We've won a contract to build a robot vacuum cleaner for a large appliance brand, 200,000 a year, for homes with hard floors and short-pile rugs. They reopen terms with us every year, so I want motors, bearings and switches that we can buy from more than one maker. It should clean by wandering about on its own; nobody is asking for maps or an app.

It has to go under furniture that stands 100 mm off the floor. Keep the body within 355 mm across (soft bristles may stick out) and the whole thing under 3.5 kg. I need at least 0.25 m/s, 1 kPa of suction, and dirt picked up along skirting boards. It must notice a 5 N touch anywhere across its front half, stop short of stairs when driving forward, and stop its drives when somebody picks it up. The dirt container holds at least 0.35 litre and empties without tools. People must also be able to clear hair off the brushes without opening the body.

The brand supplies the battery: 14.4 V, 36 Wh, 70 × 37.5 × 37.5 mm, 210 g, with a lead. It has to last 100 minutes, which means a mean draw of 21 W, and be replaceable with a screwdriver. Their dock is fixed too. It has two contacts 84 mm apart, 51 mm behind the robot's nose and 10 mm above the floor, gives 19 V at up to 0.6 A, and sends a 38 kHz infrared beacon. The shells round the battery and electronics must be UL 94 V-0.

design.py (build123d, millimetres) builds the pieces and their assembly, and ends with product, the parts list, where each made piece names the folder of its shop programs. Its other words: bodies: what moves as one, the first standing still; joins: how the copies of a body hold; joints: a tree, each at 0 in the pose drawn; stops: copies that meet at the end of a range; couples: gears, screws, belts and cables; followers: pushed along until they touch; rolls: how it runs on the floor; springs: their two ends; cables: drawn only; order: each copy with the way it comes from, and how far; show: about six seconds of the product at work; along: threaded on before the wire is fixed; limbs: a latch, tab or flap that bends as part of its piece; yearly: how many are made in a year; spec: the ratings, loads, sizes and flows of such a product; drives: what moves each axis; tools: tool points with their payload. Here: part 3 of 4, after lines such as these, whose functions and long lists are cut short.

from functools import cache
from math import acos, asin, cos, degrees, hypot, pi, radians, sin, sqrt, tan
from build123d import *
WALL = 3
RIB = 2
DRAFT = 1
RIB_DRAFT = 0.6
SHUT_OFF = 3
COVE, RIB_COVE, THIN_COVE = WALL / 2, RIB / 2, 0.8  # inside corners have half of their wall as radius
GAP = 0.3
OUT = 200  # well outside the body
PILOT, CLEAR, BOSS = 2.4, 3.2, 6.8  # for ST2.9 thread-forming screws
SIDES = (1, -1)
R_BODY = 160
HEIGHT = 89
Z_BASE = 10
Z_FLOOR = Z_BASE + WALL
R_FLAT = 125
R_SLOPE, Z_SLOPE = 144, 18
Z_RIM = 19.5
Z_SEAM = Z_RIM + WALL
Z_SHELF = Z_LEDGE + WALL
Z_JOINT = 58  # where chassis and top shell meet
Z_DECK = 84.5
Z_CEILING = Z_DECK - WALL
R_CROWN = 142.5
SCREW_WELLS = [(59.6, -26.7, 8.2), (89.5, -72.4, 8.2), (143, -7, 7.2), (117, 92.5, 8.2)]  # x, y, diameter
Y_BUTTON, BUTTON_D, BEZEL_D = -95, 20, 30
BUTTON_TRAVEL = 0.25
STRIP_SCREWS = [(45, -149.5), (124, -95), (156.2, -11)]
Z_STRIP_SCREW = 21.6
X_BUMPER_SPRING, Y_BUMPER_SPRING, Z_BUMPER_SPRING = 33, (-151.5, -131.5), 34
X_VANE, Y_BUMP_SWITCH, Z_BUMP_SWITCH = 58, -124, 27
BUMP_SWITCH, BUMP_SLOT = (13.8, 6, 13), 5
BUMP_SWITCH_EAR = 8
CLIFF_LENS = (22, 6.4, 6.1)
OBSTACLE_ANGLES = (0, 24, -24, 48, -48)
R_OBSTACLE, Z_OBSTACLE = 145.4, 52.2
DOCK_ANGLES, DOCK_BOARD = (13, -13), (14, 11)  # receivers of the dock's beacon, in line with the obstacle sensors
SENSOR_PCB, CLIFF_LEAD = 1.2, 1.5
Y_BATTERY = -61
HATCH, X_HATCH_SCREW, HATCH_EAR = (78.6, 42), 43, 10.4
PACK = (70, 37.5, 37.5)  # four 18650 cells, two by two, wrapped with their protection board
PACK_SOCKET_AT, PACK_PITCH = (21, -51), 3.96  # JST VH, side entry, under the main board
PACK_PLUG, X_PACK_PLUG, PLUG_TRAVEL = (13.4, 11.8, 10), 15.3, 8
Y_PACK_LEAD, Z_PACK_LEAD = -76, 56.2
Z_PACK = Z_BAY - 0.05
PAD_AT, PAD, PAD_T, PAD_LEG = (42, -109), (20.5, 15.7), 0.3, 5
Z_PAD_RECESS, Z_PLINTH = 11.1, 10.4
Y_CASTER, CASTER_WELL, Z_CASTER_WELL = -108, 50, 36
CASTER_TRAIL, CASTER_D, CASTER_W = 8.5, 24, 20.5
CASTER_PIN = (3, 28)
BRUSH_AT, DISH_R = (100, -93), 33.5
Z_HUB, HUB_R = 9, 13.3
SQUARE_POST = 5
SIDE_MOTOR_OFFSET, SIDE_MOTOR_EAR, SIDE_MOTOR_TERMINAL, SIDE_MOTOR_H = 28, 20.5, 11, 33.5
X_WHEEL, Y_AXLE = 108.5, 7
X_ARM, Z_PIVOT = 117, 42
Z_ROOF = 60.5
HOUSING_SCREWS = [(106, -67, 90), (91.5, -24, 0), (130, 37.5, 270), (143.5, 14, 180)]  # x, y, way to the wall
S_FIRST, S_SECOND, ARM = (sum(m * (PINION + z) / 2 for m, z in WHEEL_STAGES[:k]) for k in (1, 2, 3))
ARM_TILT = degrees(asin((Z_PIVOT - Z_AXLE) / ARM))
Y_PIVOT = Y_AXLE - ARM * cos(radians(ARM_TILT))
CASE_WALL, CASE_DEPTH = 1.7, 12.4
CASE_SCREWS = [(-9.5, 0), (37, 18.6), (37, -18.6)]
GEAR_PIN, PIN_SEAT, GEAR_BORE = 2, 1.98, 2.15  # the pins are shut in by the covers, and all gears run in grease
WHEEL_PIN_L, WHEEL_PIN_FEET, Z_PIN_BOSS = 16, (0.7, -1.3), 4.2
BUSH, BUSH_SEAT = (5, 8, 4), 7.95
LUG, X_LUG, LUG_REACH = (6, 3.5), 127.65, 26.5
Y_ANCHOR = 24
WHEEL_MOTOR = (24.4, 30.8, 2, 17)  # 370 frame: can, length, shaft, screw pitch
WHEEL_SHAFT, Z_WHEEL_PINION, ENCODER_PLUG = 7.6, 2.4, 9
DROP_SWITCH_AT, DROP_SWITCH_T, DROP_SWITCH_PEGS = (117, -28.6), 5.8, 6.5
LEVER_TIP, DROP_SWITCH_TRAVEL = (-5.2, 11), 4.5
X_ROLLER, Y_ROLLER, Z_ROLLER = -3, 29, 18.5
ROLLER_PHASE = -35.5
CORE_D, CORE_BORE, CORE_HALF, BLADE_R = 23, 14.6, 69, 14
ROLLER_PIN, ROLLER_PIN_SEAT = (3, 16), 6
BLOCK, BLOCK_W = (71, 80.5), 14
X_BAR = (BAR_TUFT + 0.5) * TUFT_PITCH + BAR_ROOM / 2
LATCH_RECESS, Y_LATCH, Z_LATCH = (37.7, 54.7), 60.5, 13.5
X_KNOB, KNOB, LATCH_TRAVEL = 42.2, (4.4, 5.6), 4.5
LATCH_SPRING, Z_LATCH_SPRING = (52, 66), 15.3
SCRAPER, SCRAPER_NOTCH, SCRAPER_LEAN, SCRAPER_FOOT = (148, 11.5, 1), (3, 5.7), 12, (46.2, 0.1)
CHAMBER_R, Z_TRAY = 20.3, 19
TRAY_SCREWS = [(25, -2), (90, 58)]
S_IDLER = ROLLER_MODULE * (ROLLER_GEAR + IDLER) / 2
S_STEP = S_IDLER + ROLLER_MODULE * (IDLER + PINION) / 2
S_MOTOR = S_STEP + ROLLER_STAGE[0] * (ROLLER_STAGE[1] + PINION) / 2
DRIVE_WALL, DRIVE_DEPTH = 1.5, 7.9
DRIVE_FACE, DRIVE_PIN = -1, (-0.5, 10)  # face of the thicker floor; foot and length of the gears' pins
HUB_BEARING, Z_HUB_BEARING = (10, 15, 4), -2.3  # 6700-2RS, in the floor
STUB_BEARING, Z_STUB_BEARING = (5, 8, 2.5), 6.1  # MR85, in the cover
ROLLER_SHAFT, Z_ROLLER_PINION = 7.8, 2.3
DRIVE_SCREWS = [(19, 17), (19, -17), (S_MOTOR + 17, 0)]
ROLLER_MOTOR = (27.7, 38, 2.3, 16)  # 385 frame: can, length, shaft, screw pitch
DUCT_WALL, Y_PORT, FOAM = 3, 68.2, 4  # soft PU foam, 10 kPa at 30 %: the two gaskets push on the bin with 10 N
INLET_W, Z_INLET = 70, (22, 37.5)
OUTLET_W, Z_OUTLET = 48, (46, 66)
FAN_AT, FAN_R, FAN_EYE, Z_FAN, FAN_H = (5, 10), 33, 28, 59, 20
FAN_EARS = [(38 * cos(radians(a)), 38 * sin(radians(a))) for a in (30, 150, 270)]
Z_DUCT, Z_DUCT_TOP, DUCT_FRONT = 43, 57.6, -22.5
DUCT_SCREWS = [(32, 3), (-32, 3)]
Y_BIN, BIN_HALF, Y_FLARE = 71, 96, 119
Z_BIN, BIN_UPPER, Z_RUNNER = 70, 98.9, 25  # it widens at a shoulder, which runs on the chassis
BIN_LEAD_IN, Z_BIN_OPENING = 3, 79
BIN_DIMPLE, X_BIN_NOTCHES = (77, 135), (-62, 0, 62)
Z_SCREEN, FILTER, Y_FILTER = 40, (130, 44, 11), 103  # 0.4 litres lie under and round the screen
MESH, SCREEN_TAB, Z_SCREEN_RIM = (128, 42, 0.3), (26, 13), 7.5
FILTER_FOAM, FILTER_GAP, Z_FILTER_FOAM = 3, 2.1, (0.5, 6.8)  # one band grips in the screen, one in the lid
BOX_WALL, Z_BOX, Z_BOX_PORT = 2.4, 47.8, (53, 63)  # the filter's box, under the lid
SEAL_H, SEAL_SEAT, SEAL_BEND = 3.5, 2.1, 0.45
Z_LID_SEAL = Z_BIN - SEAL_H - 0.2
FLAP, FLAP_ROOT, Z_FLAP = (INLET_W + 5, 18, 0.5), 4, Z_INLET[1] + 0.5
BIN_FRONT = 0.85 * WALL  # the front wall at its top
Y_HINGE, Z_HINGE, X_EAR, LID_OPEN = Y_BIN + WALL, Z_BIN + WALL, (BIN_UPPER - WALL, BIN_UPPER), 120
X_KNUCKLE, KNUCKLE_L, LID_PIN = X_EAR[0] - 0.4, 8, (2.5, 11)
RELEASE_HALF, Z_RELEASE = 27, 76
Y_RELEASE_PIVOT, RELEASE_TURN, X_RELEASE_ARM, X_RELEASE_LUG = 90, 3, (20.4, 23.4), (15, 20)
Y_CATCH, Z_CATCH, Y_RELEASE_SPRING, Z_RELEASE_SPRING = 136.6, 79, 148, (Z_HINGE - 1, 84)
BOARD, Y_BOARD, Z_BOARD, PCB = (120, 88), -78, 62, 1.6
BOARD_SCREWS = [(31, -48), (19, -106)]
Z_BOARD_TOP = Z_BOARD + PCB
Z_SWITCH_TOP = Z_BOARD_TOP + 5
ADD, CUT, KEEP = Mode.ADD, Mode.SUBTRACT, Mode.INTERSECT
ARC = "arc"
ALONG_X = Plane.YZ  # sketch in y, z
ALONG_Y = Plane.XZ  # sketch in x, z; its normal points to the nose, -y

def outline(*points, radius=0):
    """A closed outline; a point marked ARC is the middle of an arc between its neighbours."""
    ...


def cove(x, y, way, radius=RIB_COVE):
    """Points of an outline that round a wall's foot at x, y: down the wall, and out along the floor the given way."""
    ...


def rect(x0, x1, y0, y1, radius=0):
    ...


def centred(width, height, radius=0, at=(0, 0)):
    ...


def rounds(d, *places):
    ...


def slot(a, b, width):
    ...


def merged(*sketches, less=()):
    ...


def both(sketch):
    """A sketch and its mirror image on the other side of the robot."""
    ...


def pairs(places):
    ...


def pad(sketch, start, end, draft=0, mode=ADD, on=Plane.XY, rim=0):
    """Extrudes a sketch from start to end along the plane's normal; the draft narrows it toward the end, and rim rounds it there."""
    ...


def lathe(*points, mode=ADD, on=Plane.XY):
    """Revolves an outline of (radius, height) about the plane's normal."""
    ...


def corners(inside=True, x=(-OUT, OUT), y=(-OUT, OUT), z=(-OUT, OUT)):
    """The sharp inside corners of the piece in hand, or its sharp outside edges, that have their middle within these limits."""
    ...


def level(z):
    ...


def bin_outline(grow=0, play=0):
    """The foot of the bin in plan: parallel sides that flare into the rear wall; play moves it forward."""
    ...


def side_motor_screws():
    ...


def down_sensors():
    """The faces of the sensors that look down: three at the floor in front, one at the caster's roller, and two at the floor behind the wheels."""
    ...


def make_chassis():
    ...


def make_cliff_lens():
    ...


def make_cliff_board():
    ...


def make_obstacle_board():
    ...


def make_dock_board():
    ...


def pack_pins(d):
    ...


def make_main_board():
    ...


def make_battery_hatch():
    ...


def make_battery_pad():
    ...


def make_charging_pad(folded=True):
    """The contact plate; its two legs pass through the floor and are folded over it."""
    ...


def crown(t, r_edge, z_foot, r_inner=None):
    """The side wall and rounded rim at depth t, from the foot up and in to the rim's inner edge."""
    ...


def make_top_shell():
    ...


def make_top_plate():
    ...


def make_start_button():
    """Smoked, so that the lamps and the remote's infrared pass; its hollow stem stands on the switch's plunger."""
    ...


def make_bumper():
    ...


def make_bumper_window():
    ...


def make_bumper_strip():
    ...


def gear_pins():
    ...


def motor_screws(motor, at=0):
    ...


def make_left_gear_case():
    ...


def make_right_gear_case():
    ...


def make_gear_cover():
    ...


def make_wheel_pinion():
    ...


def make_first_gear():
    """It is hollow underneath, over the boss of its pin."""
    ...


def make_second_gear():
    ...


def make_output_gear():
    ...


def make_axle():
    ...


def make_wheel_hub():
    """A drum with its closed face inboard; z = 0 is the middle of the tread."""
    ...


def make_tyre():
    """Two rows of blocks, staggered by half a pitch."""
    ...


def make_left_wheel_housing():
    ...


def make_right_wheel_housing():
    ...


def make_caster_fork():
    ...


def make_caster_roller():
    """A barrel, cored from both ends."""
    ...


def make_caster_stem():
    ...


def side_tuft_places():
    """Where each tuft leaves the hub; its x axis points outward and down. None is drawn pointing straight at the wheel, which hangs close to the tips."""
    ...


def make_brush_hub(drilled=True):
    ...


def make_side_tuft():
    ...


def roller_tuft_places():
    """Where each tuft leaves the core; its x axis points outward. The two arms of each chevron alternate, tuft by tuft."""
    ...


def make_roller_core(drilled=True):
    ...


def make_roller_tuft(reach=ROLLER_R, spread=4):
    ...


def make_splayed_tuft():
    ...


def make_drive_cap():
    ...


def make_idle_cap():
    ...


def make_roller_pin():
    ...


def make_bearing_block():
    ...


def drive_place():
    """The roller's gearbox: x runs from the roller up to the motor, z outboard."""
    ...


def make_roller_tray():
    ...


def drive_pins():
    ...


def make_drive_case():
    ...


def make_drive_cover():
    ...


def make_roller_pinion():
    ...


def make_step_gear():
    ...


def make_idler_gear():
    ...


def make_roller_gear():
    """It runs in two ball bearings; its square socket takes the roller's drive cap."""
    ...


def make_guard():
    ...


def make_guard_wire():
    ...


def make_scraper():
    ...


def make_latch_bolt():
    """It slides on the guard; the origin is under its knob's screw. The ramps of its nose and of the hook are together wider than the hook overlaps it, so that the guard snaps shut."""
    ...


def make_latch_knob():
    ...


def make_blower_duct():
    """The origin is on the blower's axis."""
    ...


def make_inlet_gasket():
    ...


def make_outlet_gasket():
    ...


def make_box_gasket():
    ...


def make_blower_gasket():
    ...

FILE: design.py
# Bin

@cache
def bin_skin(t):
    """The bin as a solid, shrunk by t; its walls lean outward, and step out at the shoulders that it runs on."""
    top = Z_BIN + t
    front = Y_BIN + BIN_FRONT * t / WALL if t else Y_BIN - 3
    with BuildPart() as plan:
        pad(rect(t - BIN_UPPER, BIN_UPPER - t, front, OUT), top + 0.1, Z_RUNNER + t, RIB_DRAFT)
        if not t:
            pad(outline((Y_BIN - 5, Z_RUNNER), (Y_BIN + 5, Z_RUNNER), (Y_BIN - 5, Z_RUNNER + BIN_LEAD_IN)), -OUT, OUT, mode=CUT, on=ALONG_X)
        pad(rect(t - BIN_HALF - 0.3, BIN_HALF + 0.3 - t, front, OUT) if t else bin_outline(0.3) + rect(-BIN_HALF - 0.3, BIN_HALF + 0.3, front, Y_FLARE), top + 0.1, 0, RIB_DRAFT)
    with BuildPart() as skin:
        lathe((0, Z_BASE + t), (R_FLAT - 0.2 * t, Z_BASE + t), (R_SLOPE - 0.2 * t, Z_SLOPE + t), (R_BODY - 0.7 - t, Z_RIM + t), (R_BODY - 0.1 - t, top), (0, top))
        add(plan.part, mode=KEEP)
        pad(rect(-OUT, OUT, 0, Y_BIN), 0, HEIGHT, mode=CUT)
        if t == WALL:
            fillet(corners(False, z=(0, top - 1)), COVE)
        # finger grip, and the two dimples at the rear edge
        half = 24 + t
        pad(outline((-half, 119.5 - t), (half, 119.5 - t), (half, 140 + t), (0, 142 + t, ARC), (-half, 140 + t), radius=2 + 4 * t / WALL), 5, 24 + t, SHUT_OFF, CUT, rim=THIN_COVE + t)
        if t == WALL:
            fillet(corners(False, x=(-half - 1, half + 1), y=(110, 150), z=(0, 24)), RIB_COVE)
        pad(rounds(5.6 + 1.6 * t, *pairs([BIN_DIMPLE])), 5, 26 + t, DRAFT, CUT)
    return skin.part


def outlet_port():
    return rect(FAN_AT[0] - OUTLET_W / 2, FAN_AT[0] + OUTLET_W / 2, *Z_BOX_PORT, 2)


def bin_ports():
    """The inlet under the screen, and the outlet that meets the filter's box."""
    return merged(rect(X_ROLLER - INLET_W / 2, X_ROLLER + INLET_W / 2, *Z_INLET, 2), outlet_port())


def make_bin():
    """An open tub: with the lid swung up, which takes screen and filter along, the dirt is tipped out."""
    on_ear = lambda r, angle: (Y_HINGE + r * cos(radians(angle)), Z_HINGE + r * sin(radians(angle)))
    ear = outline((Y_BIN, Z_BIN - 1), (Y_HINGE + WALL, Z_BIN - 1), on_ear(WALL, 0), (*on_ear(WALL, LID_OPEN / 2), ARC), on_ear(WALL, LID_OPEN), on_ear(4.8, LID_OPEN), (Y_BIN, Z_HINGE + 3.6))
    with BuildPart() as body:
        add(bin_skin(0))
        # the front edge is broken, and has three notches
        pad(outline((Y_BIN, Z_BASE), (Y_BIN + 1, Z_BASE), (Y_BIN, Z_BASE + 1)), -OUT, OUT, mode=CUT, on=ALONG_X)
        pad(merged(*(rect(x - 0.8, x + 0.8, Y_BIN - 1, Y_BIN + WALL) for x in X_BIN_NOTCHES)), Z_BASE, Z_BASE + 1.2, mode=CUT)
        add(bin_skin(WALL), mode=CUT)
        # ears of the lid's hinge with their stops, and ribs under the screen
        for side in SIDES:
            pad(ear, side * X_EAR[0], side * X_EAR[1], on=ALONG_X)
        pad(both(rect(59, 60.9, Y_BIN + 1.5, Y_BIN + 10)), Z_FLOOR - 1, Z_SCREEN - 0.4, RIB_DRAFT)
        fillet(corners(x=(-62, 62), y=(Y_BIN + 2, Y_BIN + 9), z=(Z_FLOOR - 1, Z_SCREEN - 1)), THIN_COVE)
        pad(bin_ports(), -Y_BIN + 1, -Y_BIN - 4, mode=CUT, on=ALONG_Y)
        pad(rounds(LID_PIN[0], (Y_HINGE, Z_HINGE)), -OUT, OUT, mode=CUT, on=ALONG_X)
    return body.part


def bin_plan(inset, front, radius=0):
    x, r = BIN_UPPER - inset, R_BODY - 0.1 - inset
    y = sqrt(r * r - x * x)
    return outline((-x, front), (x, front), (x, y), (0, r, ARC), (-x, y), radius=radius)


def bin_mouth(gap):
    """The inside of the bin at its rim, less a gap all round."""
    return bin_plan(WALL + gap, Y_BIN + BIN_FRONT + gap, max(COVE - gap, 0))


def make_lid_seal():
    """A flared lip, 1 thick, that the bin's wall bends in."""
    flare = 19
    with BuildPart() as seal:
        pad(bin_mouth(-SEAL_BEND), SEAL_H, 0, flare)
        pad(bin_mouth(1 - SEAL_BEND), SEAL_H, 1.5, flare, CUT)
        pad(bin_mouth(SEAL_SEAT), 0, SEAL_H, mode=CUT)
    return seal.part


def make_bin_flap():
    """It hangs over the inlet and keeps the dirt in; the air bends it open. The origin is on its root."""
    width, length, thickness = FLAP
    with BuildPart() as flap:
        pad(rect(-width / 2, width / 2, -FLAP_ROOT, length, 1), 0, thickness)
    return flap.part


def make_filter_gasket():
    length, width, _ = FILTER
    with BuildPart() as gasket:  # round the filter's frame
        pad(centred(length + 2 * FILTER_FOAM, width + 2 * FILTER_FOAM, 1 + FILTER_FOAM) - centred(length, width, 1), 0, FOAM)
    return gasket.part


def filter_seat(grow=0):
    """Where the foam round the filter is squeezed."""
    gap = FILTER_GAP + grow
    return centred(FILTER[0] + 2 * gap, FILTER[1] + 2 * gap, 1 + gap, (0, Y_FILTER))


def make_filter_screen():
    """The frame of the mesh. It is pushed over the filter from below, and pulled off by its tab to be washed."""
    rear = Y_FILTER + FILTER[1] / 2 + FILTER_GAP
    with BuildPart() as screen:
        pad(filter_seat(1.8), RIB, Z_SCREEN_RIM, DRAFT)
        pad(filter_seat(1.8), RIB, 0, DRAFT, rim=RIB - 0.2)
        pad(rect(-SCREEN_TAB[0] / 2, SCREEN_TAB[0] / 2, rear - 6, rear + SCREEN_TAB[1], 5), 0, RIB)
        pad(centred(SCREEN_TAB[0] - 10, 1.2, at=(0, rear + SCREEN_TAB[1] - 1.2)), RIB, RIB + 1)
        pad(filter_seat(0.05), Z_SCREEN_RIM, RIB, DRAFT, CUT, rim=RIB_COVE)
        pad(filter_seat(0.7), Z_SCREEN_RIM, Z_SCREEN_RIM - 0.9, 38, CUT)
        with Locations((0, Y_FILTER)), GridLocations(21, 20, 6, 2):
            pad(centred(18.6, 17.6, 1), 0, RIB, mode=CUT)
    return screen.part


def make_filter_mesh():
    """Woven nylon, 0.25 between its threads: it keeps hair and crumbs out of the pleats."""
    with BuildPart() as mesh:
        pad(centred(*MESH[:2], 1), 0, MESH[2])
    return mesh.part


def lid_pin_profile():
    """A headed pin for the hinges of lid and release; its shank is a little larger than the outer hole."""
    r, length = (LID_PIN[0] + 0.01) / 2, LID_PIN[1]
    return [(0, -length), (r - 0.2, -length), (r, 0.4 - length), (r, 0), (2, 0), (2, 0.5), (1.7, 0.8), (0, 0.8)]


def make_lid_pin():
    with BuildPart() as pin:
        lathe(*lid_pin_profile())
    return pin.part


def release_recess():
    return rect(-RELEASE_HALF - 0.5, RELEASE_HALF + 0.5, Y_CATCH - 2, OUT)


def make_bin_lid():
    """It lies under the top shell, carries the filter in a box, and swings up when the bin is out."""
    pivot, (spring_foot, spring_head) = Y_RELEASE_PIVOT, Z_RELEASE_SPRING
    with BuildPart() as upstand:
        lathe((R_BODY - 2.6 - RIB_COVE, Z_BIN + 1), (R_BODY - 0.5, Z_BIN + 1), (R_BODY - 0.7, Z_BIN_OPENING - 0.5), (R_BODY - 2.5, Z_BIN_OPENING - 0.5), *cove(R_BODY - 2.6, Z_HINGE, -1))
        pad(both(rect(RELEASE_HALF + 0.5, BIN_UPPER - 0.3, 0, OUT)), Z_BIN, HEIGHT, DRAFT, KEEP)
    with BuildPart() as lugs:
        pad(outline((pivot - 3.2, Z_BIN + 2), (pivot + 3.2, Z_BIN + 2), (pivot + 2.8, Z_RELEASE), (pivot, Z_RELEASE + 2.8, ARC), (pivot - 2.8, Z_RELEASE)), -OUT, OUT, on=ALONG_X)
        pad(both(rect(*X_RELEASE_LUG, 0, OUT)), Z_BIN + 2, HEIGHT, DRAFT, KEEP)
        pad(rounds(LID_PIN[0] + 0.2, (pivot, Z_RELEASE)), -OUT, OUT, mode=CUT, on=ALONG_X)
    with BuildPart() as lid:
        pad(merged(bin_plan(0, Y_HINGE + WALL + 0.2), rect(-X_KNUCKLE, X_KNUCKLE, Y_HINGE, Y_HINGE + 5)), Z_BIN, Z_HINGE)
        pad(release_recess(), spring_foot, Z_HINGE, mode=CUT)
        nose = outline((Y_HINGE, Z_BIN), (Y_HINGE, Z_HINGE), (Y_BIN, Z_HINGE), (Y_HINGE - WALL * sqrt(0.5), Z_HINGE - WALL * sqrt(0.5), ARC))
        pad(nose, KNUCKLE_L - X_KNUCKLE, X_KNUCKLE - KNUCKLE_L, on=ALONG_X)
        for side in SIDES:
            pad(rounds(2 * WALL, (Y_HINGE, Z_HINGE)), side * (X_KNUCKLE - KNUCKLE_L), side * X_KNUCKLE, on=ALONG_X)
            pad(rounds(LID_PIN[0] + 0.2, (Y_HINGE, Z_HINGE)), side * (X_KNUCKLE - KNUCKLE_L - 0.2), side * X_KNUCKLE, mode=CUT, on=ALONG_X)
        add([upstand.part, lugs.part])
        pad(bin_mouth(SEAL_SEAT - 0.05), Z_BIN + 1, Z_LID_SEAL, RIB_DRAFT)
        pad(bin_mouth(SEAL_SEAT + 1.8), Z_LID_SEAL, Z_BIN, RIB_DRAFT, CUT)
        pad(both(merged(*(rect(x - 1.9, x - 0.1, Y_HINGE + 1.7, pivot - 5) for x in (X_KNUCKLE, X_KNUCKLE - 5)))), Z_HINGE - 0.5, Z_HINGE + 2.5, DRAFT)
        # the filter's box, with a lead-in, its port, and the ribs that the filter stops on
        pad(filter_seat(BOX_WALL), Z_BIN + 1, Z_BOX, RIB_DRAFT)
        pad(filter_seat(0.03), Z_BOX, Z_BIN, RIB_DRAFT, CUT, rim=BOX_WALL / 2)
        pad(filter_seat(0.7), Z_BOX, Z_BOX + 0.9, 38, CUT)
        pad(outlet_port(), -Y_BIN, -Y_FILTER, mode=CUT, on=ALONG_Y)
        pad(both(centred(RIB, FILTER[1] - 4, 0.6, (FILTER[0] / 2 - 2, Y_FILTER))), Z_BIN + 1, Z_SCREEN + RIB + FILTER[2] + 0.1, RIB_DRAFT)
        fillet(corners(x=(-BIN_UPPER + 6, BIN_UPPER - 6), y=(Y_BIN + 5.5, R_BODY - 6), z=level(Z_BIN)), RIB_COVE)
        # the peg in the release's spring is also its stop
        stop = spring_head - 2.5 - (Y_RELEASE_SPRING + 2 - pivot) * sin(radians(RELEASE_TURN))
        pad(rounds(4.4, (0, Y_RELEASE_SPRING)), spring_foot, stop, DRAFT)
    return lid.part


@cache
def release_skin(t):
    edge = R_CROWN - 1.5 + 0.8 * t
    with BuildPart() as skin:
        lathe((edge - 0.3, Z_RELEASE - t), (R_BODY - 0.55 - t, Z_RELEASE - t), *crown(t, edge, Z_SEAM)[1:])
        pad(rect(t - RELEASE_HALF, RELEASE_HALF - t, 0, OUT), Z_RELEASE - t - 0.1, HEIGHT + 1, DRAFT, KEEP)
    return skin.part


def make_bin_release():
    """A piece of the rim, on a lever that is pinned to the lid. The gaskets push its hook against the top shell's catch; pressed down, it passes under it."""
    pivot, seat, top = Y_RELEASE_PIVOT, Z_RELEASE_SPRING[1], Z_CEILING - 0.5
    heel, tongue = pivot - 10, Z_CATCH - GAP
    hook = outline((Y_CATCH - 6, Z_RELEASE + 1), (Y_CATCH + 0.2, Z_RELEASE + 1), (Y_CATCH - 0.16, top), (Y_CATCH - 1.3, top), (Y_CATCH - 6, tongue))
    with BuildPart() as arms:  # their heels rest on the lid
        for end in (HEIGHT, Z_BIN):
            pad(both(rect(*X_RELEASE_ARM, heel, R_CROWN)), Z_RELEASE, end, DRAFT)
        side = [(heel, Z_HINGE), (heel + 3, Z_HINGE), (heel + 5, Z_HINGE + 0.4), (pivot + 3, Z_HINGE + 0.4), (pivot + 7, Z_RELEASE), (R_CROWN, Z_RELEASE),
                (R_CROWN, top - 0.2), (pivot + 14, top - 0.2), (pivot - 3, tongue), (heel, Z_RELEASE + 0.5)]
        pad(outline(*side), -OUT, OUT, mode=KEEP, on=ALONG_X)
    with BuildPart() as release:
        add([release_skin(0), arms.part])
        pad(rect(-X_RELEASE_ARM[0] - 1, X_RELEASE_ARM[0] + 1, pivot + 4, R_CROWN), Z_RELEASE, tongue)
        with BuildPart():
            pad(hook, -9, 9, on=ALONG_X)
            pad(centred(16, 2 * OUT), Z_RELEASE, HEIGHT, DRAFT, KEEP)
        add(release_skin(RIB), mode=CUT)
        pad(rounds(LID_PIN[0], (pivot, Z_RELEASE)), -OUT, OUT, mode=CUT, on=ALONG_X)
        with BuildPart():
            pad(rounds(7.6, (0, Y_RELEASE_SPRING)), HEIGHT, seat, DRAFT)
            add(release_skin(RIB / 2), mode=KEEP)
        pad(rounds(4.6, (0, Y_RELEASE_SPRING)), seat, seat - 2.5, SHUT_OFF)
        pad(rounds(2.2, (0, Y_RELEASE_SPRING)), seat - 3, seat + 2, DRAFT, CUT)
    return release.part


# Springs: wire, outside diameter, active coils, free length, fitted length, ends

SPRINGS = {
    "suspension": (0.8, 7, 36, 44, Y_ANCHOR - Y_PIVOT - LUG[0] / 2, "hooks"),
    "bumper": (0.4, 6, 7, 26, Y_BUMPER_SPRING[1] - Y_BUMPER_SPRING[0] - 0.2, "closed"),
    "latch": (0.35, 3.6, 12, 18, LATCH_SPRING[1] - LATCH_SPRING[0] - 0.05, "closed"),
    "release": (0.5, 6.4, 5, 15.5, Z_RELEASE_SPRING[1] - Z_RELEASE_SPRING[0], "closed"),
}


def make_tube(bore, outside, length):
    with BuildPart() as tube:
        pad(rounds(outside) - rounds(bore), 0, length)
    return tube.part


def make_spring(kind):
    wire, outside, _, _, fitted, _ = SPRINGS[kind]
    return make_tube(outside - 2 * wire, outside, fitted)


def make_suspension_spring():
    return make_spring("suspension")


def make_bumper_spring():
    return make_spring("bumper")


def make_latch_spring():
    return make_spring("latch")


def make_release_spring():
    return make_spring("release")


# Bought parts

@cache
def make_screw(d, length):
    """Pan head with a cross recess: thread-forming ST2.2 and ST2.9, ISO 7045 M2.5 and M3."""
    head, height, tip, point = {2.2: (4.2, 1.8, 0.4, 1.76), 2.9: (5.5, 2.4, 0.6, 2.32), 2.5: (5, 2.1, 1.9, 0.3), 3: (5.6, 2.4, 2.3, 0.36)}[d]
    with BuildPart() as screw:
        lathe((0, -length), (tip / 2, -length), (d / 2, point - length), (d / 2, 0), (head / 2, 0), (head / 2, 0.55 * height), (0.32 * head, height), (0, height))
        pad(centred(0.5 * head, 0.12 * head) + centred(0.12 * head, 0.5 * head), 0.45 * height, height, mode=CUT)
    return screw.part


@cache
def make_pin(d, length):
    """ISO 2338."""
    with BuildPart() as pin:
        lathe((0, 0), (0.4 * d, 0), (d / 2, 0.1 * d), (d / 2, length - 0.1 * d), (0.4 * d, length), (0, length))
    return pin.part


def make_ring(bore, outside, width, edge=0.2):
    """A bush, or one ring of a ball bearing, with its edges broken."""
    with BuildPart() as ring:
        pad(rounds(outside) - rounds(bore), 0, width)
        chamfer(ring.edges().filter_by(GeomType.CIRCLE), edge)
    return ring.part


def make_outer_ring(bearing):
    bore, outside, width = bearing
    return make_ring((bore + outside) / 2 + 0.05, outside, width, 0.1)


def make_inner_ring(bearing):
    bore, outside, width = bearing
    return make_ring(bore, (bore + outside) / 2 - 0.05, width, 0.1)


def make_motor(frame, boss_d, screw_d, encoder=False):
    """A brushed can motor; its face is at z = 0, and its two terminals at the tail."""
    can, length, shaft, _ = frame
    with BuildPart() as motor:
        lathe((0, 1.5), (boss_d / 2, 1.5), (boss_d / 2, 0), (can / 2 - 0.8, 0), (can / 2, -0.8), (can / 2, -length), (3.2, -length), (3.2, -length - 1.4), (0, -length - 1.4))
        pad(merged(*(centred(0.5, 2.5, at=(way * (can / 2 - 3), 0)) for way in SIDES)), -length, -length - 3)
        if encoder:
            pad(rounds(can - 1), -length - 1.4, -length - 3)
            pad(merged(*(centred(8, 3, at=(0, way * ENCODER_PLUG)) for way in SIDES)), -length - 3, -length - 6)
        pad(rounds(shaft + 0.1), 2, -length - 4, mode=CUT)
        pad(rounds(screw_d, *motor_screws(frame)), 0, -3.5, mode=CUT)
    return motor.part


def make_motor_rotor(frame, reach, encoder=False):
    _, length, shaft, _ = frame
    with BuildPart() as rotor:
        lathe((0, reach), (shaft / 2 - 0.2, reach), (shaft / 2, reach - 0.2), (shaft / 2, -length - 2), (0, -length - 2))
        if encoder:
            pad(rounds(shaft), -length - 2, -length - 4)
            pad(rounds(13), -length - 3.4, -length - 6)
    return rotor.part


def make_side_gearmotor():
    """A short motor upright on a flat gear case; the origin is where the output leaves it."""
    back = -SIDE_MOTOR_OFFSET
    with BuildPart() as unit:
        pad(outline((2, 9.2), (9.4, 0, ARC), (2, -9.2), (back + 3.4, -15.6), (back - 16, 0, ARC), (back + 3.4, 15.6)), 0, 11)
        pad(slot((back, -SIDE_MOTOR_EAR), (back, SIDE_MOTOR_EAR), 7.4), 0, WALL)
        lathe((0, 11), (15.2, 11), (15.2, 29), (14.2, 30.5), (3, 30.5), (3, 32), (0, 32), on=Plane((back, 0, 0)))
        pad(merged(*(centred(2.5, 0.5, at=(back, way * SIDE_MOTOR_TERMINAL)) for way in SIDES)), 30.5, SIDE_MOTOR_H)
        pad(rounds(CLEAR, *[(back, way * SIDE_MOTOR_EAR) for way in SIDES]), 0, WALL, mode=CUT)
        pad(rounds(6.1), 0, 9, mode=CUT)
    return unit.part


Z_POST = Z_HUB + 5.5 - Z_SHELF


def make_side_output():
    with BuildPart() as output:
        pad(rounds(6), -0.2, 8.8)
        pad(rounds(9), -0.2, Z_POST + 7.2)
        pad(centred(SQUARE_POST, SQUARE_POST, 0.4), Z_POST + 7.2, Z_POST)
        pad(rounds(3), Z_POST, Z_POST + 8, mode=CUT)
    return output.part


def volute(inset):
    r = FAN_R - inset
    return rounds(2 * r) + rect(0, FAN_R + 12 + inset, -r, 24 - FAN_R)


def make_blower():
    """Scroll with its eye below, and the motor and its driver on top."""
    with BuildPart() as blower:
        pad(merged(*(slot((0, 0), ear, 7.4) for ear in FAN_EARS)), 0, WALL)
        pad(volute(0), 0, FAN_H)
        pad(volute(1.5), 1.5, FAN_H - 1.5, mode=CUT)
        pad(rounds(FAN_EYE), 0, 2, mode=CUT)
        pad(rounds(20), FAN_H - 8, FAN_H)
        pad(centred(34, 30, 3), FAN_H, FAN_H + 2)
        pad(rounds(3.1), FAN_H - 8, FAN_H - 1, mode=CUT)
        pad(rounds(CLEAR, *FAN_EARS), 0, WALL, mode=CUT)
    return blower.part


def make_impeller():
    with BuildPart() as impeller:
        lathe((0, 8), (9, 8), (12, 10), (12, 15), (27, 15), (27, 16.2), (10.6, 16.2), (10.6, 11.7), (1.5, 11.7), (1.5, FAN_H - 1.3), (0, FAN_H - 1.3))
        with PolarLocations(0, 9):
            pad(outline((14, 0), (20.5, 3.4, ARC), (24.5, 10), (23.6, 10.4), (19.8, 4.2, ARC), (13.8, 1)), 3, 15.5)
    return impeller.part


def make_battery():
    y = Y_PACK_LEAD - Y_BATTERY
    with BuildPart() as battery:
        pad(centred(PACK[1], PACK[2], 9), -PACK[0] / 2, PACK[0] / 2, on=ALONG_X)
        pad(rect(PACK[0] / 2, PACK[0] / 2 + 1.9, y - 3, y + 3), -8, 0)  # the lead's outlet
    return battery.part


def pack_posts():
    return rounds(1.2, *[(k * PACK_PITCH, Z_PACK_LEAD - Z_BOARD) for k in (-1, 0, 1)])


def make_battery_socket():
    """It hangs under the board; the origin is between its solder pins, and its three posts point to -x."""
    face = X_PACK_PLUG - PACK_SOCKET_AT[0]
    with BuildPart() as socket:
        pad(rect(face, 2, -PACK_PLUG[1] / 2, PACK_PLUG[1] / 2), 0, -8.5)
        pad(pack_posts(), face, face - PLUG_TRAVEL + 0.3, on=ALONG_X)
        pad(pack_pins(1.6), 0, 3.3)
    return socket.part


def make_battery_plug():
    length, width, height = PACK_PLUG
    face = X_PACK_PLUG - PACK_SOCKET_AT[0]
    with BuildPart() as connector:
        pad(rect(face - length, face, -width / 2, width / 2), -1.5, 1.5 - height)
        pad(rect(face - length + 1, face, -3, 3), 1.5 - height, -height)  # its latch
        pad(pack_posts(), face, face - PLUG_TRAVEL, mode=CUT, on=ALONG_X)
    return connector.part


def make_filter():
    """Pleats in a frame."""
    length, width, height = FILTER
    pleats, inner = 20, length - 5
    line = [(-inner / 2 + inner * k / (2 * pleats), 1 + (k % 2) * (height - 3.2)) for k in range(2 * pleats + 1)]
    with BuildPart() as cassette:
        pad(centred(length, width, 1) - centred(length - 6, width - 6), 0, height)
        pad(outline(*line, *[(x, z + 1.2) for x, z in reversed(line)]), 2 - width / 2, width / 2 - 2, on=ALONG_Y)
    return cassette.part


def make_bump_switch():
    """A slotted optical switch with one ear."""
    with BuildPart() as switch:
        pad(centred(*BUMP_SWITCH[:2]), 0, BUMP_SWITCH[2])
        pad(slot((0, 2), (0, BUMP_SWITCH_EAR), 6.4), 0, WALL)
        pad(centred(BUMP_SLOT, BUMP_SWITCH[1] + 1), 3.5, BUMP_SWITCH[2], mode=CUT)
        pad(rounds(CLEAR, (0, BUMP_SWITCH_EAR)), 0, WALL, mode=CUT)
    return switch.part


def make_drop_switch():
    """A subminiature microswitch on its side, with its three terminals toward -y."""
    with BuildPart() as switch:
        pad(rect(-6.4, 6.4, -1.6, 4.9), 0, DROP_SWITCH_T)
        pad(merged(*(rect(x - 0.45, x + 0.45, -4.6, -1.6) for x in (-5, 0, 5))), 2.6, 3.2)
        pad(rounds(2, *pairs([(DROP_SWITCH_PEGS / 2, 0)])), 0, DROP_SWITCH_T, mode=CUT)
        pad(rounds(1.7, (LEVER_TIP[0], DROP_SWITCH_T / 2)), DROP_SWITCH_TRAVEL - 3.8, -5, mode=CUT, on=ALONG_Y)
    return switch.part


def make_drop_plunger():
    with BuildPart() as plunger:
        pad(rounds(1.6, (LEVER_TIP[0], DROP_SWITCH_T / 2)), -4, -LEVER_TIP[1], on=ALONG_Y)
    return plunger.part


def make_tact_switch():
    with BuildPart() as switch:
        pad(centred(6, 6), 0, 3.6)
        pad(rounds(3.6), 1.5, 3.6, mode=CUT)
    return switch.part


def make_tact_plunger():
    with BuildPart() as plunger:
        pad(rounds(3.5), 1.5 + BUTTON_TRAVEL, Z_SWITCH_TOP - Z_BOARD_TOP)
    return plunger.part


# Places

def arm_place(side):
    way = (0, cos(radians(ARM_TILT)), -sin(radians(ARM_TILT)))
    return Plane((side * X_ARM, Y_PIVOT, Z_PIVOT), x_dir=way, z_dir=(side, 0, 0)).location


def outward(side, x, y=0, z=0):
    """Local z points outboard along x, local y up."""
    return Plane((x, y, z), x_dir=(0, side, 0), z_dir=(side, 0, 0)).location


def at(places, z, turn=(0, 0, 0)):
    return [Location((x, y, z), turn) for x, y in places]


def inside(frames, places, z=0):
    return [frame * Pos(x, y, z) for frame in frames for x, y in places]


def placed(piece, places):
    return [place * piece for place in places]


FLIPPED, TO_REAR = (180, 0, 0), (-90, 0, 0)
ARMS = [arm_place(side) for side in SIDES]
BRUSHES = [Location((side * BRUSH_AT[0], BRUSH_AT[1], 0), (0, 0, 90 - 90 * side)) for side in SIDES]
LATCHES = [Location((X_ROLLER + side * X_KNOB, Y_LATCH, Z_LATCH + 0.05), (0, 0, 90 - 90 * side)) for side in SIDES]
DROP_SWITCHES = [Location((*DROP_SWITCH_AT, Z_ROOF), (0, 0, 180)), Location((-DROP_SWITCH_AT[0], DROP_SWITCH_AT[1], Z_ROOF + DROP_SWITCH_T), FLIPPED)]
ROLLER = Location((X_ROLLER, Y_ROLLER, Z_ROLLER), (ROLLER_PHASE, 0, 0))
SPLAYED_TUFTS, FREE_TUFTS = ([ROLLER * place for place in roller_tuft_places() if (Plane(ROLLER * place).x_dir.get_angle(Vector(0, 0, -1)) < 30) == down] for down in (True, False))
DRIVE = drive_place()
FAN = Pos(*FAN_AT)
FLAP_PLACE = Location((X_ROLLER, Y_BIN + BIN_FRONT + (Z_BIN + WALL - Z_FLAP) * tan(radians(RIB_DRAFT)), Z_FLAP), (RIB_DRAFT - 90, 0, 0))
ORIGIN, AT_AXLE = [(0, 0)], [(ARM, 0)]
Z_SPRING = Z_PIVOT + LUG_REACH
SENSOR_BACK = 1.5 + CLIFF_LENS[2] + SENSOR_PCB  # of a sensor that looks down, above its face
Z_PORT_MIDDLE = sum(Z_BOX_PORT) / 2
Y_BOX = Y_FILTER - FILTER[1] / 2 - FILTER_GAP - BOX_WALL + (Z_BIN + 1 - Z_PORT_MIDDLE) * tan(radians(RIB_DRAFT))

if __name__ == "__main__":
    assembly = Compound(children=[
        Pos() * make_chassis(),  # Chassis-1
        Pos() * make_top_shell(),  # Top shell-1
        Pos(0, 0, Z_DECK) * make_top_plate(),  # Top plate-1
        *placed(make_screw(2.9, 13), at(pairs(SCREW_WELLS), Z_JOINT - WALL, FLIPPED)),  # Shell screw
        Pos(0, Y_BUTTON) * make_start_button(),  # Start button-1
        Pos(0, Y_BUTTON, Z_BOARD_TOP) * make_tact_switch(),  # Start switch-1
        Pos(0, Y_BUTTON, Z_BOARD_TOP) * make_tact_plunger(),  # Start switch plunger-1
        Pos(0, Y_BOARD, Z_BOARD) * make_main_board(),  # Main board-1
        *placed(make_screw(2.9, 9.5), at(pairs(BOARD_SCREWS), Z_BOARD_TOP)),  # Board screw
        Pos(0, Y_BATTERY, Z_PACK - PACK[2] / 2) * make_battery(),  # Battery-1
        Pos(*PACK_SOCKET_AT, Z_BOARD) * make_battery_socket(),  # Battery socket-1
        Pos(*PACK_SOCKET_AT, Z_BOARD) * make_battery_plug(),  # Battery plug-1
        Pos() * make_battery_hatch(),  # Battery hatch-1
        Pos(0, Y_BATTERY, Z_BASE + RIB) * make_battery_pad(),  # Battery pad-1
        *placed(make_screw(2.9, 9.5), at(pairs([(X_HATCH_SCREW, Y_BATTERY)]), Z_BASE + 2.6, FLIPPED)),  # Hatch screw
        *placed(make_charging_pad(), at(pairs([PAD_AT]), Z_PLINTH)),  # Charging pad
        *placed(make_cliff_lens(), inside(down_sensors(), ORIGIN, 1.5)),  # Cliff sensor window
        *placed(make_cliff_board(), [face * Location((0, 0, SENSOR_BACK), (0, 180, 0)) for face in down_sensors()]),  # Cliff sensor board
        *placed(make_obstacle_board(), [Rot(0, 0, a) * Location((0, -R_OBSTACLE, Z_OBSTACLE), (90, 0, 0)) for a in OBSTACLE_ANGLES]),  # Obstacle sensor board
        *placed(make_dock_board(), [Rot(0, 0, a) * Location((0, -R_OBSTACLE, Z_OBSTACLE), (90, 0, 0)) for a in DOCK_ANGLES]),  # Dock sensor board
        Pos() * make_bumper(),  # Bumper-1
        Pos() * make_bumper_window(),  # Bumper window-1
        Pos() * make_bumper_strip(),  # Bumper strip-1
        *placed(make_screw(2.2, 6.5), at(pairs(STRIP_SCREWS), Z_STRIP_SCREW, FLIPPED)),  # Strip screw

        *placed(make_bumper_spring(), at(pairs([(X_BUMPER_SPRING, Y_BUMPER_SPRING[0])]), Z_BUMPER_SPRING, TO_REAR)),  # Bumper spring
        *placed(make_bump_switch(), at(pairs([(X_VANE, Y_BUMP_SWITCH)]), Z_BUMP_SWITCH)),  # Bump sensor
        *placed(make_screw(2.9, 9.5), at(pairs([(X_VANE, Y_BUMP_SWITCH + BUMP_SWITCH_EAR)]), Z_BUMP_SWITCH + WALL)),  # Bump sensor screw
        ARMS[0] * make_left_gear_case(),  # Left gear case-1
        ARMS[1] * make_right_gear_case(),  # Right gear case-1
        *placed(make_gear_cover(), inside(ARMS, ORIGIN, CASE_DEPTH)),  # Gear cover
        *placed(make_screw(2.2, 9.5), inside(ARMS, CASE_SCREWS, CASE_DEPTH + CASE_WALL)),  # Gear cover screw
        *placed(make_motor(WHEEL_MOTOR, 6.4, 3, True), ARMS),  # Wheel motor
        *placed(make_motor_rotor(WHEEL_MOTOR, WHEEL_SHAFT, True), ARMS),  # Wheel motor rotor
        *placed(make_screw(3, 4), inside(ARMS, motor_screws(WHEEL_MOTOR), CASE_WALL)),  # Wheel motor screw
        *placed(make_wheel_pinion(), inside(ARMS, ORIGIN, Z_WHEEL_PINION)),  # Wheel pinion
        *placed(make_pin(GEAR_PIN, WHEEL_PIN_L), [arm * Pos(x, y, z) for arm in ARMS for (x, y), z in zip(gear_pins(), WHEEL_PIN_FEET)]),  # Gear pin
        *placed(make_first_gear(), inside(ARMS, gear_pins()[:1])),  # First gear
        *placed(make_second_gear(), inside(ARMS, gear_pins()[1:])),  # Second gear
        *placed(make_output_gear(), inside(ARMS, AT_AXLE)),  # Output gear
        *placed(make_ring(*BUSH), inside(ARMS, AT_AXLE, CASE_WALL + GAP - BUSH[2]) + inside(ARMS, AT_AXLE, CASE_DEPTH)),  # Axle bush
        *placed(make_axle(), inside(ARMS, AT_AXLE)),  # Axle
        *placed(make_wheel_hub(), inside(ARMS, AT_AXLE, X_WHEEL - X_ARM)),  # Wheel hub
        *placed(make_tyre(), inside(ARMS, AT_AXLE, X_WHEEL - X_ARM)),  # Tyre
        Pos() * make_left_wheel_housing(),  # Left wheel housing-1
        Pos() * make_right_wheel_housing(),  # Right wheel housing-1
        *placed(make_screw(2.9, 9.5), at(pairs(HOUSING_SCREWS), Z_PIVOT + WALL)),  # Housing screw
        *placed(make_suspension_spring(), at(pairs([(X_LUG, Y_PIVOT + LUG[0] / 2)]), Z_SPRING, TO_REAR)),  # Suspension spring
        *placed(make_drop_switch(), DROP_SWITCHES),  # Drop switch
        *placed(make_drop_plunger(), DROP_SWITCHES),  # Drop switch plunger
        Pos(0, Y_CASTER) * make_caster_fork(),  # Caster fork-1
        Pos(0, Y_CASTER) * make_caster_stem(),  # Caster stem-1
        outward(1, -CASTER_PIN[1] / 2, Y_CASTER + CASTER_TRAIL, CASTER_D / 2) * make_pin(*CASTER_PIN),  # Caster pin-1
        outward(1, 0, Y_CASTER + CASTER_TRAIL, CASTER_D / 2) * make_caster_roller(),  # Caster roller-1
        *placed(make_side_gearmotor(), inside(BRUSHES, ORIGIN, Z_SHELF)),  # Side gearmotor
        *placed(make_side_output(), inside(BRUSHES, ORIGIN, Z_SHELF)),  # Side gearmotor output
        *placed(make_screw(2.9, 9.5), at(side_motor_screws(), Z_SHELF + WALL)),  # Side gearmotor screw
        *placed(make_brush_hub(), inside(BRUSHES, ORIGIN, Z_HUB)),  # Side brush hub
        *placed(make_side_tuft(), [hub * tuft for hub in inside(BRUSHES, ORIGIN, Z_HUB) for tuft in side_tuft_places()]),  # Side brush tuft
        *placed(make_screw(3, 8), at(pairs([BRUSH_AT]), Z_HUB + 3.5, FLIPPED)),  # Side brush screw
        ROLLER * make_roller_core(),  # Roller core-1
        *placed(make_roller_tuft(), FREE_TUFTS),  # Roller tuft
        *placed(make_splayed_tuft(), SPLAYED_TUFTS),  # Splayed roller tuft
        ROLLER * outward(-1, -CORE_HALF) * make_drive_cap(),  # Roller drive cap-1
        ROLLER * outward(1, CORE_HALF) * make_idle_cap(),  # Roller idle cap-1
        ROLLER * outward(1, CORE_HALF - ROLLER_PIN_SEAT) * make_roller_pin(),  # Roller pin-1
        outward(1, X_ROLLER + BLOCK[0], Y_ROLLER, Z_ROLLER) * make_bearing_block(),  # Roller bearing block-1
        Pos(X_ROLLER, 0) * make_roller_tray(),  # Roller tray-1
        *placed(make_screw(2.9, 9.5), inside([Pos(X_ROLLER, 0)], pairs(TRAY_SCREWS), Z_TRAY + WALL)),  # Tray screw
        DRIVE * make_drive_case(),  # Roller gear case-1
        DRIVE * Pos(0, 0, DRIVE_DEPTH) * make_drive_cover(),  # Roller gear cover-1
        *placed(make_screw(2.9, 19), inside([DRIVE], DRIVE_SCREWS[:2], DRIVE_DEPTH + DRIVE_WALL)),  # Roller gearbox screw
        DRIVE * Pos(*DRIVE_SCREWS[2], DRIVE_DEPTH + DRIVE_WALL) * make_screw(2.2, 6.5),  # Roller cover screw-1
        DRIVE * Pos(S_MOTOR, 0, DRIVE_FACE) * make_motor(ROLLER_MOTOR, 10, 2.5),  # Roller motor-1
        DRIVE * Pos(S_MOTOR, 0, DRIVE_FACE) * make_motor_rotor(ROLLER_MOTOR, ROLLER_SHAFT),  # Roller motor rotor-1
        *placed(make_screw(2.5, 5), inside([DRIVE], motor_screws(ROLLER_MOTOR, S_MOTOR), DRIVE_WALL)),  # Roller motor screw
        DRIVE * Pos(S_MOTOR, 0, Z_ROLLER_PINION) * make_roller_pinion(),  # Roller pinion-1
        *placed(make_pin(GEAR_PIN, DRIVE_PIN[1]), inside([DRIVE], drive_pins(), DRIVE_PIN[0])),  # Roller gear pin
        DRIVE * Pos(S_STEP, 0) * make_step_gear(),  # Step gear-1
        DRIVE * Pos(S_IDLER, 0) * make_idler_gear(),  # Idler gear-1
        DRIVE * make_roller_gear(),  # Roller gear-1
        DRIVE * Pos(0, 0, Z_HUB_BEARING) * make_outer_ring(HUB_BEARING),  # Hub bearing outer ring-1
        DRIVE * Pos(0, 0, Z_HUB_BEARING) * make_inner_ring(HUB_BEARING),  # Hub bearing inner ring-1
        DRIVE * Pos(0, 0, Z_STUB_BEARING) * make_outer_ring(STUB_BEARING),  # Stub bearing outer ring-1
        DRIVE * Pos(0, 0, Z_STUB_BEARING) * make_inner_ring(STUB_BEARING),  # Stub bearing inner ring-1
        Pos(X_ROLLER, 0) * make_guard(),  # Guard-1
        *placed(make_guard_wire(), [Pos(X_ROLLER + side * X_BAR, 0) for side in SIDES]),  # Guard wire
        Location((X_ROLLER, *SCRAPER_FOOT), (90 - SCRAPER_LEAN, 0, 0)) * make_scraper(),  # Scraper-1
        *placed(make_latch_bolt(), LATCHES),  # Latch bolt
        *placed(make_latch_knob(), LATCHES),  # Latch knob
        *placed(make_screw(2.2, 6.5), inside(LATCHES, ORIGIN, 2.6)),  # Latch screw
        *placed(make_latch_spring(), [outward(side, X_ROLLER + side * LATCH_SPRING[0], Y_LATCH, Z_LATCH_SPRING) for side in SIDES]),  # Latch spring
        FAN * make_blower_duct(),  # Blower duct-1
        *placed(make_screw(2.9, 9.5), inside([FAN], DUCT_SCREWS, Z_DUCT + WALL)),  # Duct screw
        FAN * Pos(0, 0, Z_DUCT_TOP) * make_blower_gasket(),  # Blower gasket-1
        FAN * Pos(0, 0, Z_FAN) * make_blower(),  # Blower-1
        FAN * Pos(0, 0, Z_FAN) * make_impeller(),  # Blower impeller-1
        *placed(make_screw(2.9, 9.5), inside([FAN], FAN_EARS, Z_FAN + WALL)),  # Blower screw
        Location((X_ROLLER, Y_PORT, sum(Z_INLET) / 2), TO_REAR) * make_inlet_gasket(),  # Inlet gasket-1
        Location((FAN_AT[0], Y_PORT, sum(Z_OUTLET) / 2), TO_REAR) * make_outlet_gasket(),  # Outlet gasket-1
        Pos() * make_bin(),  # Bin-1
        Pos(0, 0, Z_SCREEN) * make_filter_screen(),  # Filter screen-1
        Pos(0, Y_FILTER, Z_SCREEN + RIB) * make_filter(),  # Filter-1
        Pos(0, Y_FILTER, Z_SCREEN - MESH[2]) * make_filter_mesh(),  # Filter mesh-1
        *placed(make_filter_gasket(), [Pos(0, Y_FILTER, Z_SCREEN + RIB + z) for z in Z_FILTER_FOAM]),  # Filter gasket
        Location((FAN_AT[0], Y_BOX, Z_PORT_MIDDLE), (90 + RIB_DRAFT, 0, 0)) * make_box_gasket(),  # Box gasket-1
        Pos(0, 0, Z_LID_SEAL) * make_lid_seal(),  # Lid seal-1
        FLAP_PLACE * make_bin_flap(),  # Bin flap-1
        Pos() * make_bin_lid(),  # Bin lid-1
        *placed(make_lid_pin(), [outward(side, side * x, y, z) for x, y, z in ((X_EAR[1], Y_HINGE, Z_HINGE), (X_RELEASE_ARM[1], Y_RELEASE_PIVOT, Z_RELEASE)) for side in SIDES]),  # Lid pin
        Pos() * make_bin_release(),  # Bin release-1
        Pos(0, Y_RELEASE_SPRING, Z_RELEASE_SPRING[0]) * make_release_spring(),  # Release spring-1
    ])


# The product

def named(piece, *numbers):
    return [f"{piece}-{k}" for k in numbers]


def first(piece, count):
    return named(piece, *range(1, count + 1))


def share(piece, each, k):
    """The copies of a piece that belong to side k."""
    return named(piece, *range((k - 1) * each + 1, k * each + 1))


def made(name, material, finish, **more):
    return {name: {"folder": name.lower().replace(" ", "_"), "material": material, "finish": finish, **more}}


def put(copies, way=None, travel=30, **more):
    return {"put": [copies] if isinstance(copies, str) else copies, **({"from": list(way), "travel": travel} if way else {}), **more}


def point(place):
    return [round(v, 3) for v in place.position]


def hinge(name, on, place, axis, **more):
    return {"name": name, "type": "hinge", "on": on, "moves": name, "at": list(place), "axis": list(axis), **more}


def slide(name, on, place, axis, span, **more):
    return {"name": name, "type": "slide", "on": on, "moves": name, "at": list(place), "axis": list(axis), "range": span, **more}


def mesh(follows, drive, ratio, *gears):
    return {"follows": follows, "drive": drive, "ratio": -ratio, "between": list(gears)}


def tapped(d, pitch, places, z0, z1):
    return [{"male": False, "d": d, "pitch": pitch, "from": [x, y, z0], "to": [x, y, z1]} for x, y in places]


UP, DOWN, FRONT, REAR, LEFT, RIGHT = (0, 0, 1), (0, 0, -1), (0, -1, 0), (0, 1, 0), (1, 0, 0), (-1, 0, 0)
HANDS = [(1, 1, "left"), (2, -1, "right")]  # copy, side, name
BLACK, GLOSS, TEAL, NATURAL = "#262426 plastic", "#121314 plastic", "#0a9cc0 plastic", "#eeeade plastic"
SMOKED, STEEL = "#333436 plastic", "zinc steel"
WHEEL_MOTOR_NAME = "brushed DC motor RF-370, 12 V 2.5 W, 4.7 mNm at 5000 rpm, with Hall encoder and suppression capacitors"
ROLLER_MOTOR_NAME = "brushed DC motor RS-385, 14.4 V 7 W, 8 mNm at 8100 rpm, with suppression capacitors"
SIDE_MOTOR_NAME = "side brush gear motor, 12 V 1 W, spur gearbox 40:1, 160 rpm, with suppression capacitors"
BLOWER_NAME = "brushless fan motor with impeller, scroll, driver and speed signal, 14.4 V 10 W, 15000 rpm"
DROP_SWITCH_NAME, START_SWITCH_NAME = "subminiature microswitch D2F-01L3 with simulated roller lever, 30 V 0.1 A", "tactile switch B3F 6 x 6 x 5, 24 V 50 mA"
HUB_BEARING_NAME, STUB_BEARING_NAME = "sealed ball bearing 6700-2RS, 10 x 15 x 4", "shielded ball bearing MR85ZZ, 5 x 8 x 2.5"
SCREWS = {
    "TAPPING 2.9x9.5": ["Board screw", "Hatch screw", "Bump sensor screw", "Housing screw", "Side gearmotor screw", "Tray screw", "Duct screw", "Blower screw"],
    "TAPPING 2.9x13": ["Shell screw"], "TAPPING 2.9x19": ["Roller gearbox screw"],
    "TAPPING 2.2x6.5": ["Strip screw", "Latch screw", "Roller cover screw"], "TAPPING 2.2x9.5": ["Gear cover screw"],
    "ISO7045 M3x4": ["Wheel motor screw"], "ISO7045 M2.5x5": ["Roller motor screw"], "ISO7045 M3x8": ["Side brush screw"],  # with a nylon locking patch
    "ISO2338 2x16": ["Gear pin"], "ISO2338 2x10": ["Roller gear pin"], "ISO2338 3x28": ["Caster pin"],
}

pieces = {name: {"bought": size} for size, names in SCREWS.items() for name in names}
for name in ("Chassis", "Battery hatch", "Bumper strip", "Left wheel housing", "Right wheel housing", "Roller tray", "Roller gear case", "Roller gear cover", "Blower duct"):
    pieces |= made(name, "PC-ABS V0", BLACK)
for name in ("Wheel hub", "Guard", "Latch knob", "Filter screen"):
    pieces |= made(name, "ABS", BLACK)
for name in ("Side brush hub", "Roller core", "Roller drive cap", "Roller idle cap"):
    pieces |= made(name, "ABS", TEAL)
for name in ("Top shell", "Bumper", "Bin release"):
    pieces |= made(name, "PC-ABS V0", GLOSS)
for name in ("Left gear case", "Right gear case", "Gear cover"):
    pieces |= made(name, "PA6-GF30", BLACK)
for name in ("Wheel pinion", "Second gear", "Roller pinion", "Idler gear"):
    pieces |= made(name, "acetal (POM)", NATURAL)
for name in ("First gear", "Output gear", "Step gear", "Roller gear"):
    pieces |= made(name, "PA6", NATURAL)
for name in ("Suspension spring", "Bumper spring", "Latch spring", "Release spring"):
    pieces |= made(name, "stainless steel 304", "stainless steel")
for name in ("Inlet gasket", "Outlet gasket", "Box gasket", "Blower gasket", "Filter gasket", "Battery pad"):
    pieces |= made(name, "foam", "dark grey foam")
for name in ("Main board", "Obstacle sensor board", "Dock sensor board"):
    pieces |= made(name, "FR4", "green plastic")
pieces |= {
    # the PC pieces, and the wheel gear cases and covers of PA6-GF30, are moulded in V-0 grades
    **made("Top plate", "PC", GLOSS), **made("Start button", "PC", GLOSS), **made("Bumper window", "PC", "#08090b plastic"), **made("Cliff sensor window", "PC", "clear"),
    **made("Bin", "PC", SMOKED), **made("Bin lid", "PC", SMOKED), **made("Bin flap", "rubber EPDM", "black rubber"),
    **made("Filter mesh", "fabric", "#d8d8d4 plastic"), **made("Lid seal", "TPE", "black rubber"),
    **made("Tyre", "TPE", "#2b2a2a rubber"), **made("Scraper", "rubber EPDM", "black rubber"), **made("Guard wire", "stainless steel 304", "stainless steel"),
    **made("Caster fork", "PA6", GLOSS), **made("Caster roller", "PA6", "#4a4a4e plastic"), **made("Roller bearing block", "acetal (POM)", "#4a4a4e plastic"),
    **made("Latch bolt", "acetal (POM)", "#c8281e plastic"), **made("Cliff sensor board", "FR4", "#a8a6a2 plastic"),
    **made("Axle", "cold-heading steel C10C", "steel"), **made("Caster stem", "cold-heading steel C10C", STEEL), **made("Lid pin", "cold-heading steel C10C", STEEL),
    **made("Roller pin", "cold-heading steel C10C", STEEL), **made("Charging pad", "brass C260", "nickel", set=True),
    "Side brush tuft": {"bought": "tuft of nylon bristle filament 0.2, cut to 52.5", "material": "PA6", "finish": "#1c1c1c plastic", "grams": 0.24},
    "Roller tuft": {"bought": "tuft of nylon bristle filament 0.2, cut to 11.4", "material": "PA6", "finish": "#dcdcdc plastic", "grams": 0.03},
    "Splayed roller tuft": {"bought": "tuft of nylon bristle filament 0.2, cut to 11.4, as it stands on the floor", "material": "PA6", "finish": "#dcdcdc plastic", "grams": 0.03},
    "Axle bush": {"bought": "oil-impregnated sintered bronze bush 5 x 8 x 4", "material": "sintered bronze", "finish": "bronze", "grams": 0.8},
    "Hub bearing outer ring": {"bought": HUB_BEARING_NAME, "finish": "steel", "grams": 1.2}, "Hub bearing inner ring": {"bought": HUB_BEARING_NAME, "finish": "steel", "grams": 0.7},
    "Stub bearing outer ring": {"bought": STUB_BEARING_NAME, "finish": "steel", "grams": 0.25}, "Stub bearing inner ring": {"bought": STUB_BEARING_NAME, "finish": "steel", "grams": 0.15},
    "Wheel motor": {"bought": WHEEL_MOTOR_NAME, "finish": STEEL, "grams": 56, "threads": tapped(3, 0.5, motor_screws(WHEEL_MOTOR), 0, -3.5)},
    "Wheel motor rotor": {"bought": WHEEL_MOTOR_NAME, "finish": "steel", "grams": 3},
    "Roller motor": {"bought": ROLLER_MOTOR_NAME, "finish": STEEL, "grams": 78, "threads": tapped(2.5, 0.45, motor_screws(ROLLER_MOTOR), 0, -3.5)},
    "Roller motor rotor": {"bought": ROLLER_MOTOR_NAME, "finish": "steel", "grams": 2},
    "Side gearmotor": {"bought": SIDE_MOTOR_NAME, "finish": "#b4b4b0 plastic", "grams": 62},
    "Side gearmotor output": {"bought": SIDE_MOTOR_NAME, "material": "brass C360", "finish": "brass", "grams": 5, "threads": tapped(3, 0.5, ORIGIN, Z_POST, Z_POST + 8)},
    "Blower": {"bought": BLOWER_NAME, "finish": "#3c3c40 plastic", "grams": 110},
    "Blower impeller": {"bought": BLOWER_NAME, "finish": NATURAL, "grams": 25},
    "Battery": {"bought": "Li-ion battery pack 4S1P 18650, 14.4 V 2.5 Ah 36 Wh, with 8 A protection board, thermistor and lead", "finish": "#1f6fd6 plastic", "grams": 210},
    "Battery socket": {"bought": "header JST S3P-VH, 3 poles, 3.96 mm pitch, 10 A", "finish": NATURAL, "grams": 1},
    "Battery plug": {"bought": "keyed locking plug JST VHR-3N, 3 poles, 10 A", "finish": NATURAL, "grams": 1},
    "Filter": {"bought": "pleated filter cassette 130 x 44 x 11", "finish": "#d8d8d4 plastic", "grams": 16},
    "Bump sensor": {"bought": "slotted optical sensor with leads, 5 mm slot, 3.3 V 10 mA", "finish": "black plastic", "grams": 2},
    "Drop switch": {"bought": DROP_SWITCH_NAME, "finish": "black plastic", "grams": 0.6},
    "Drop switch plunger": {"bought": DROP_SWITCH_NAME, "finish": "red plastic", "grams": 0.05},
    "Start switch": {"bought": START_SWITCH_NAME, "finish": "black plastic", "grams": 0.3},
    "Start switch plunger": {"bought": START_SWITCH_NAME, "finish": "black plastic", "grams": 0.05},
}

ROLLER_TUFTS = first("Roller tuft", len(FREE_TUFTS)) + first("Splayed roller tuft", len(SPLAYED_TUFTS))
bodies = {
    "frame": ["Chassis-1"],
    "bumper": ["Bumper-1", "Bumper window-1", "Bumper strip-1", *first("Strip screw", 6)],
    "button": ["Start button-1", "Start switch plunger-1"],
    "caster swivel": ["Caster fork-1", "Caster stem-1", "Caster pin-1"],
    "caster roller": ["Caster roller-1"],
    "roller": ["Roller core-1", "Roller drive cap-1", "Roller idle cap-1", "Roller pin-1", "Roller gear-1", "Hub bearing inner ring-1", "Stub bearing inner ring-1", *ROLLER_TUFTS],
    "idler": ["Idler gear-1"], "step gear": ["Step gear-1"], "roller rotor": ["Roller motor rotor-1", "Roller pinion-1"],
    "fan": ["Blower impeller-1"],
    "bin": ["Bin-1", "Bin flap-1", *named("Lid pin", 1, 2)],
    "bin lid": ["Bin lid-1", "Lid seal-1", "Box gasket-1", "Filter-1", *first("Filter gasket", 2), "Filter screen-1", "Filter mesh-1"],
    "bin release": ["Bin release-1", *named("Lid pin", 3, 4)],
}
joins = [
    ["Top plate-1", "Top shell-1", "glue"], ["Bumper window-1", "Bumper-1", "glue"], ["Start switch-1", "Main board-1", "solder"],
    ["Caster stem-1", "Caster fork-1", "press"], ["Caster pin-1", "Caster fork-1", "snap"],
    ["Roller drive cap-1", "Roller core-1", "glue"], ["Roller idle cap-1", "Roller core-1", "glue"], ["Roller pin-1", "Roller idle cap-1", "press"],
    ["Roller pinion-1", "Roller motor rotor-1", "press"],  # on a knurled shaft
    ["Scraper-1", "Guard-1", "glue"],
    ["Blower gasket-1", "Blower duct-1", "glue"], ["Outlet gasket-1", "Blower duct-1", "glue"], ["Inlet gasket-1", "Roller tray-1", "glue"],
    ["Hub bearing outer ring-1", "Roller gear case-1", "press"], ["Stub bearing outer ring-1", "Roller gear cover-1", "press"],
    ["Hub bearing inner ring-1", "Roller gear-1", "press"], ["Stub bearing inner ring-1", "Roller gear-1", "press"],
    ["Battery socket-1", "Main board-1", "solder"], ["Battery plug-1", "Battery socket-1", "press"], ["Battery pad-1", "Battery hatch-1", "glue"],
    *[[band, "Filter-1", "glue"] for band in first("Filter gasket", 2)], ["Filter gasket-1", "Filter screen-1", "press"], ["Filter gasket-2", "Bin lid-1", "press"],
    ["Filter mesh-1", "Filter screen-1", "glue"], ["Box gasket-1", "Bin lid-1", "glue"], ["Lid seal-1", "Bin lid-1", "glue"], ["Bin flap-1", "Bin-1", "glue"],
    *[[tuft, "Roller core-1", "press"] for tuft in ROLLER_TUFTS],  # each is driven in with an anchor wire that bites into the hole
    *[[f"Cliff sensor window-{k}", "Chassis-1", "glue"] for k in (1, 2, 3, 4, 5, 6)],
    *[[f"Cliff sensor board-{k}", f"Cliff sensor window-{k}", "glue"] for k in (1, 2, 3, 4, 5, 6)],
]
Y_CASTER_PIN = Y_CASTER + CASTER_TRAIL
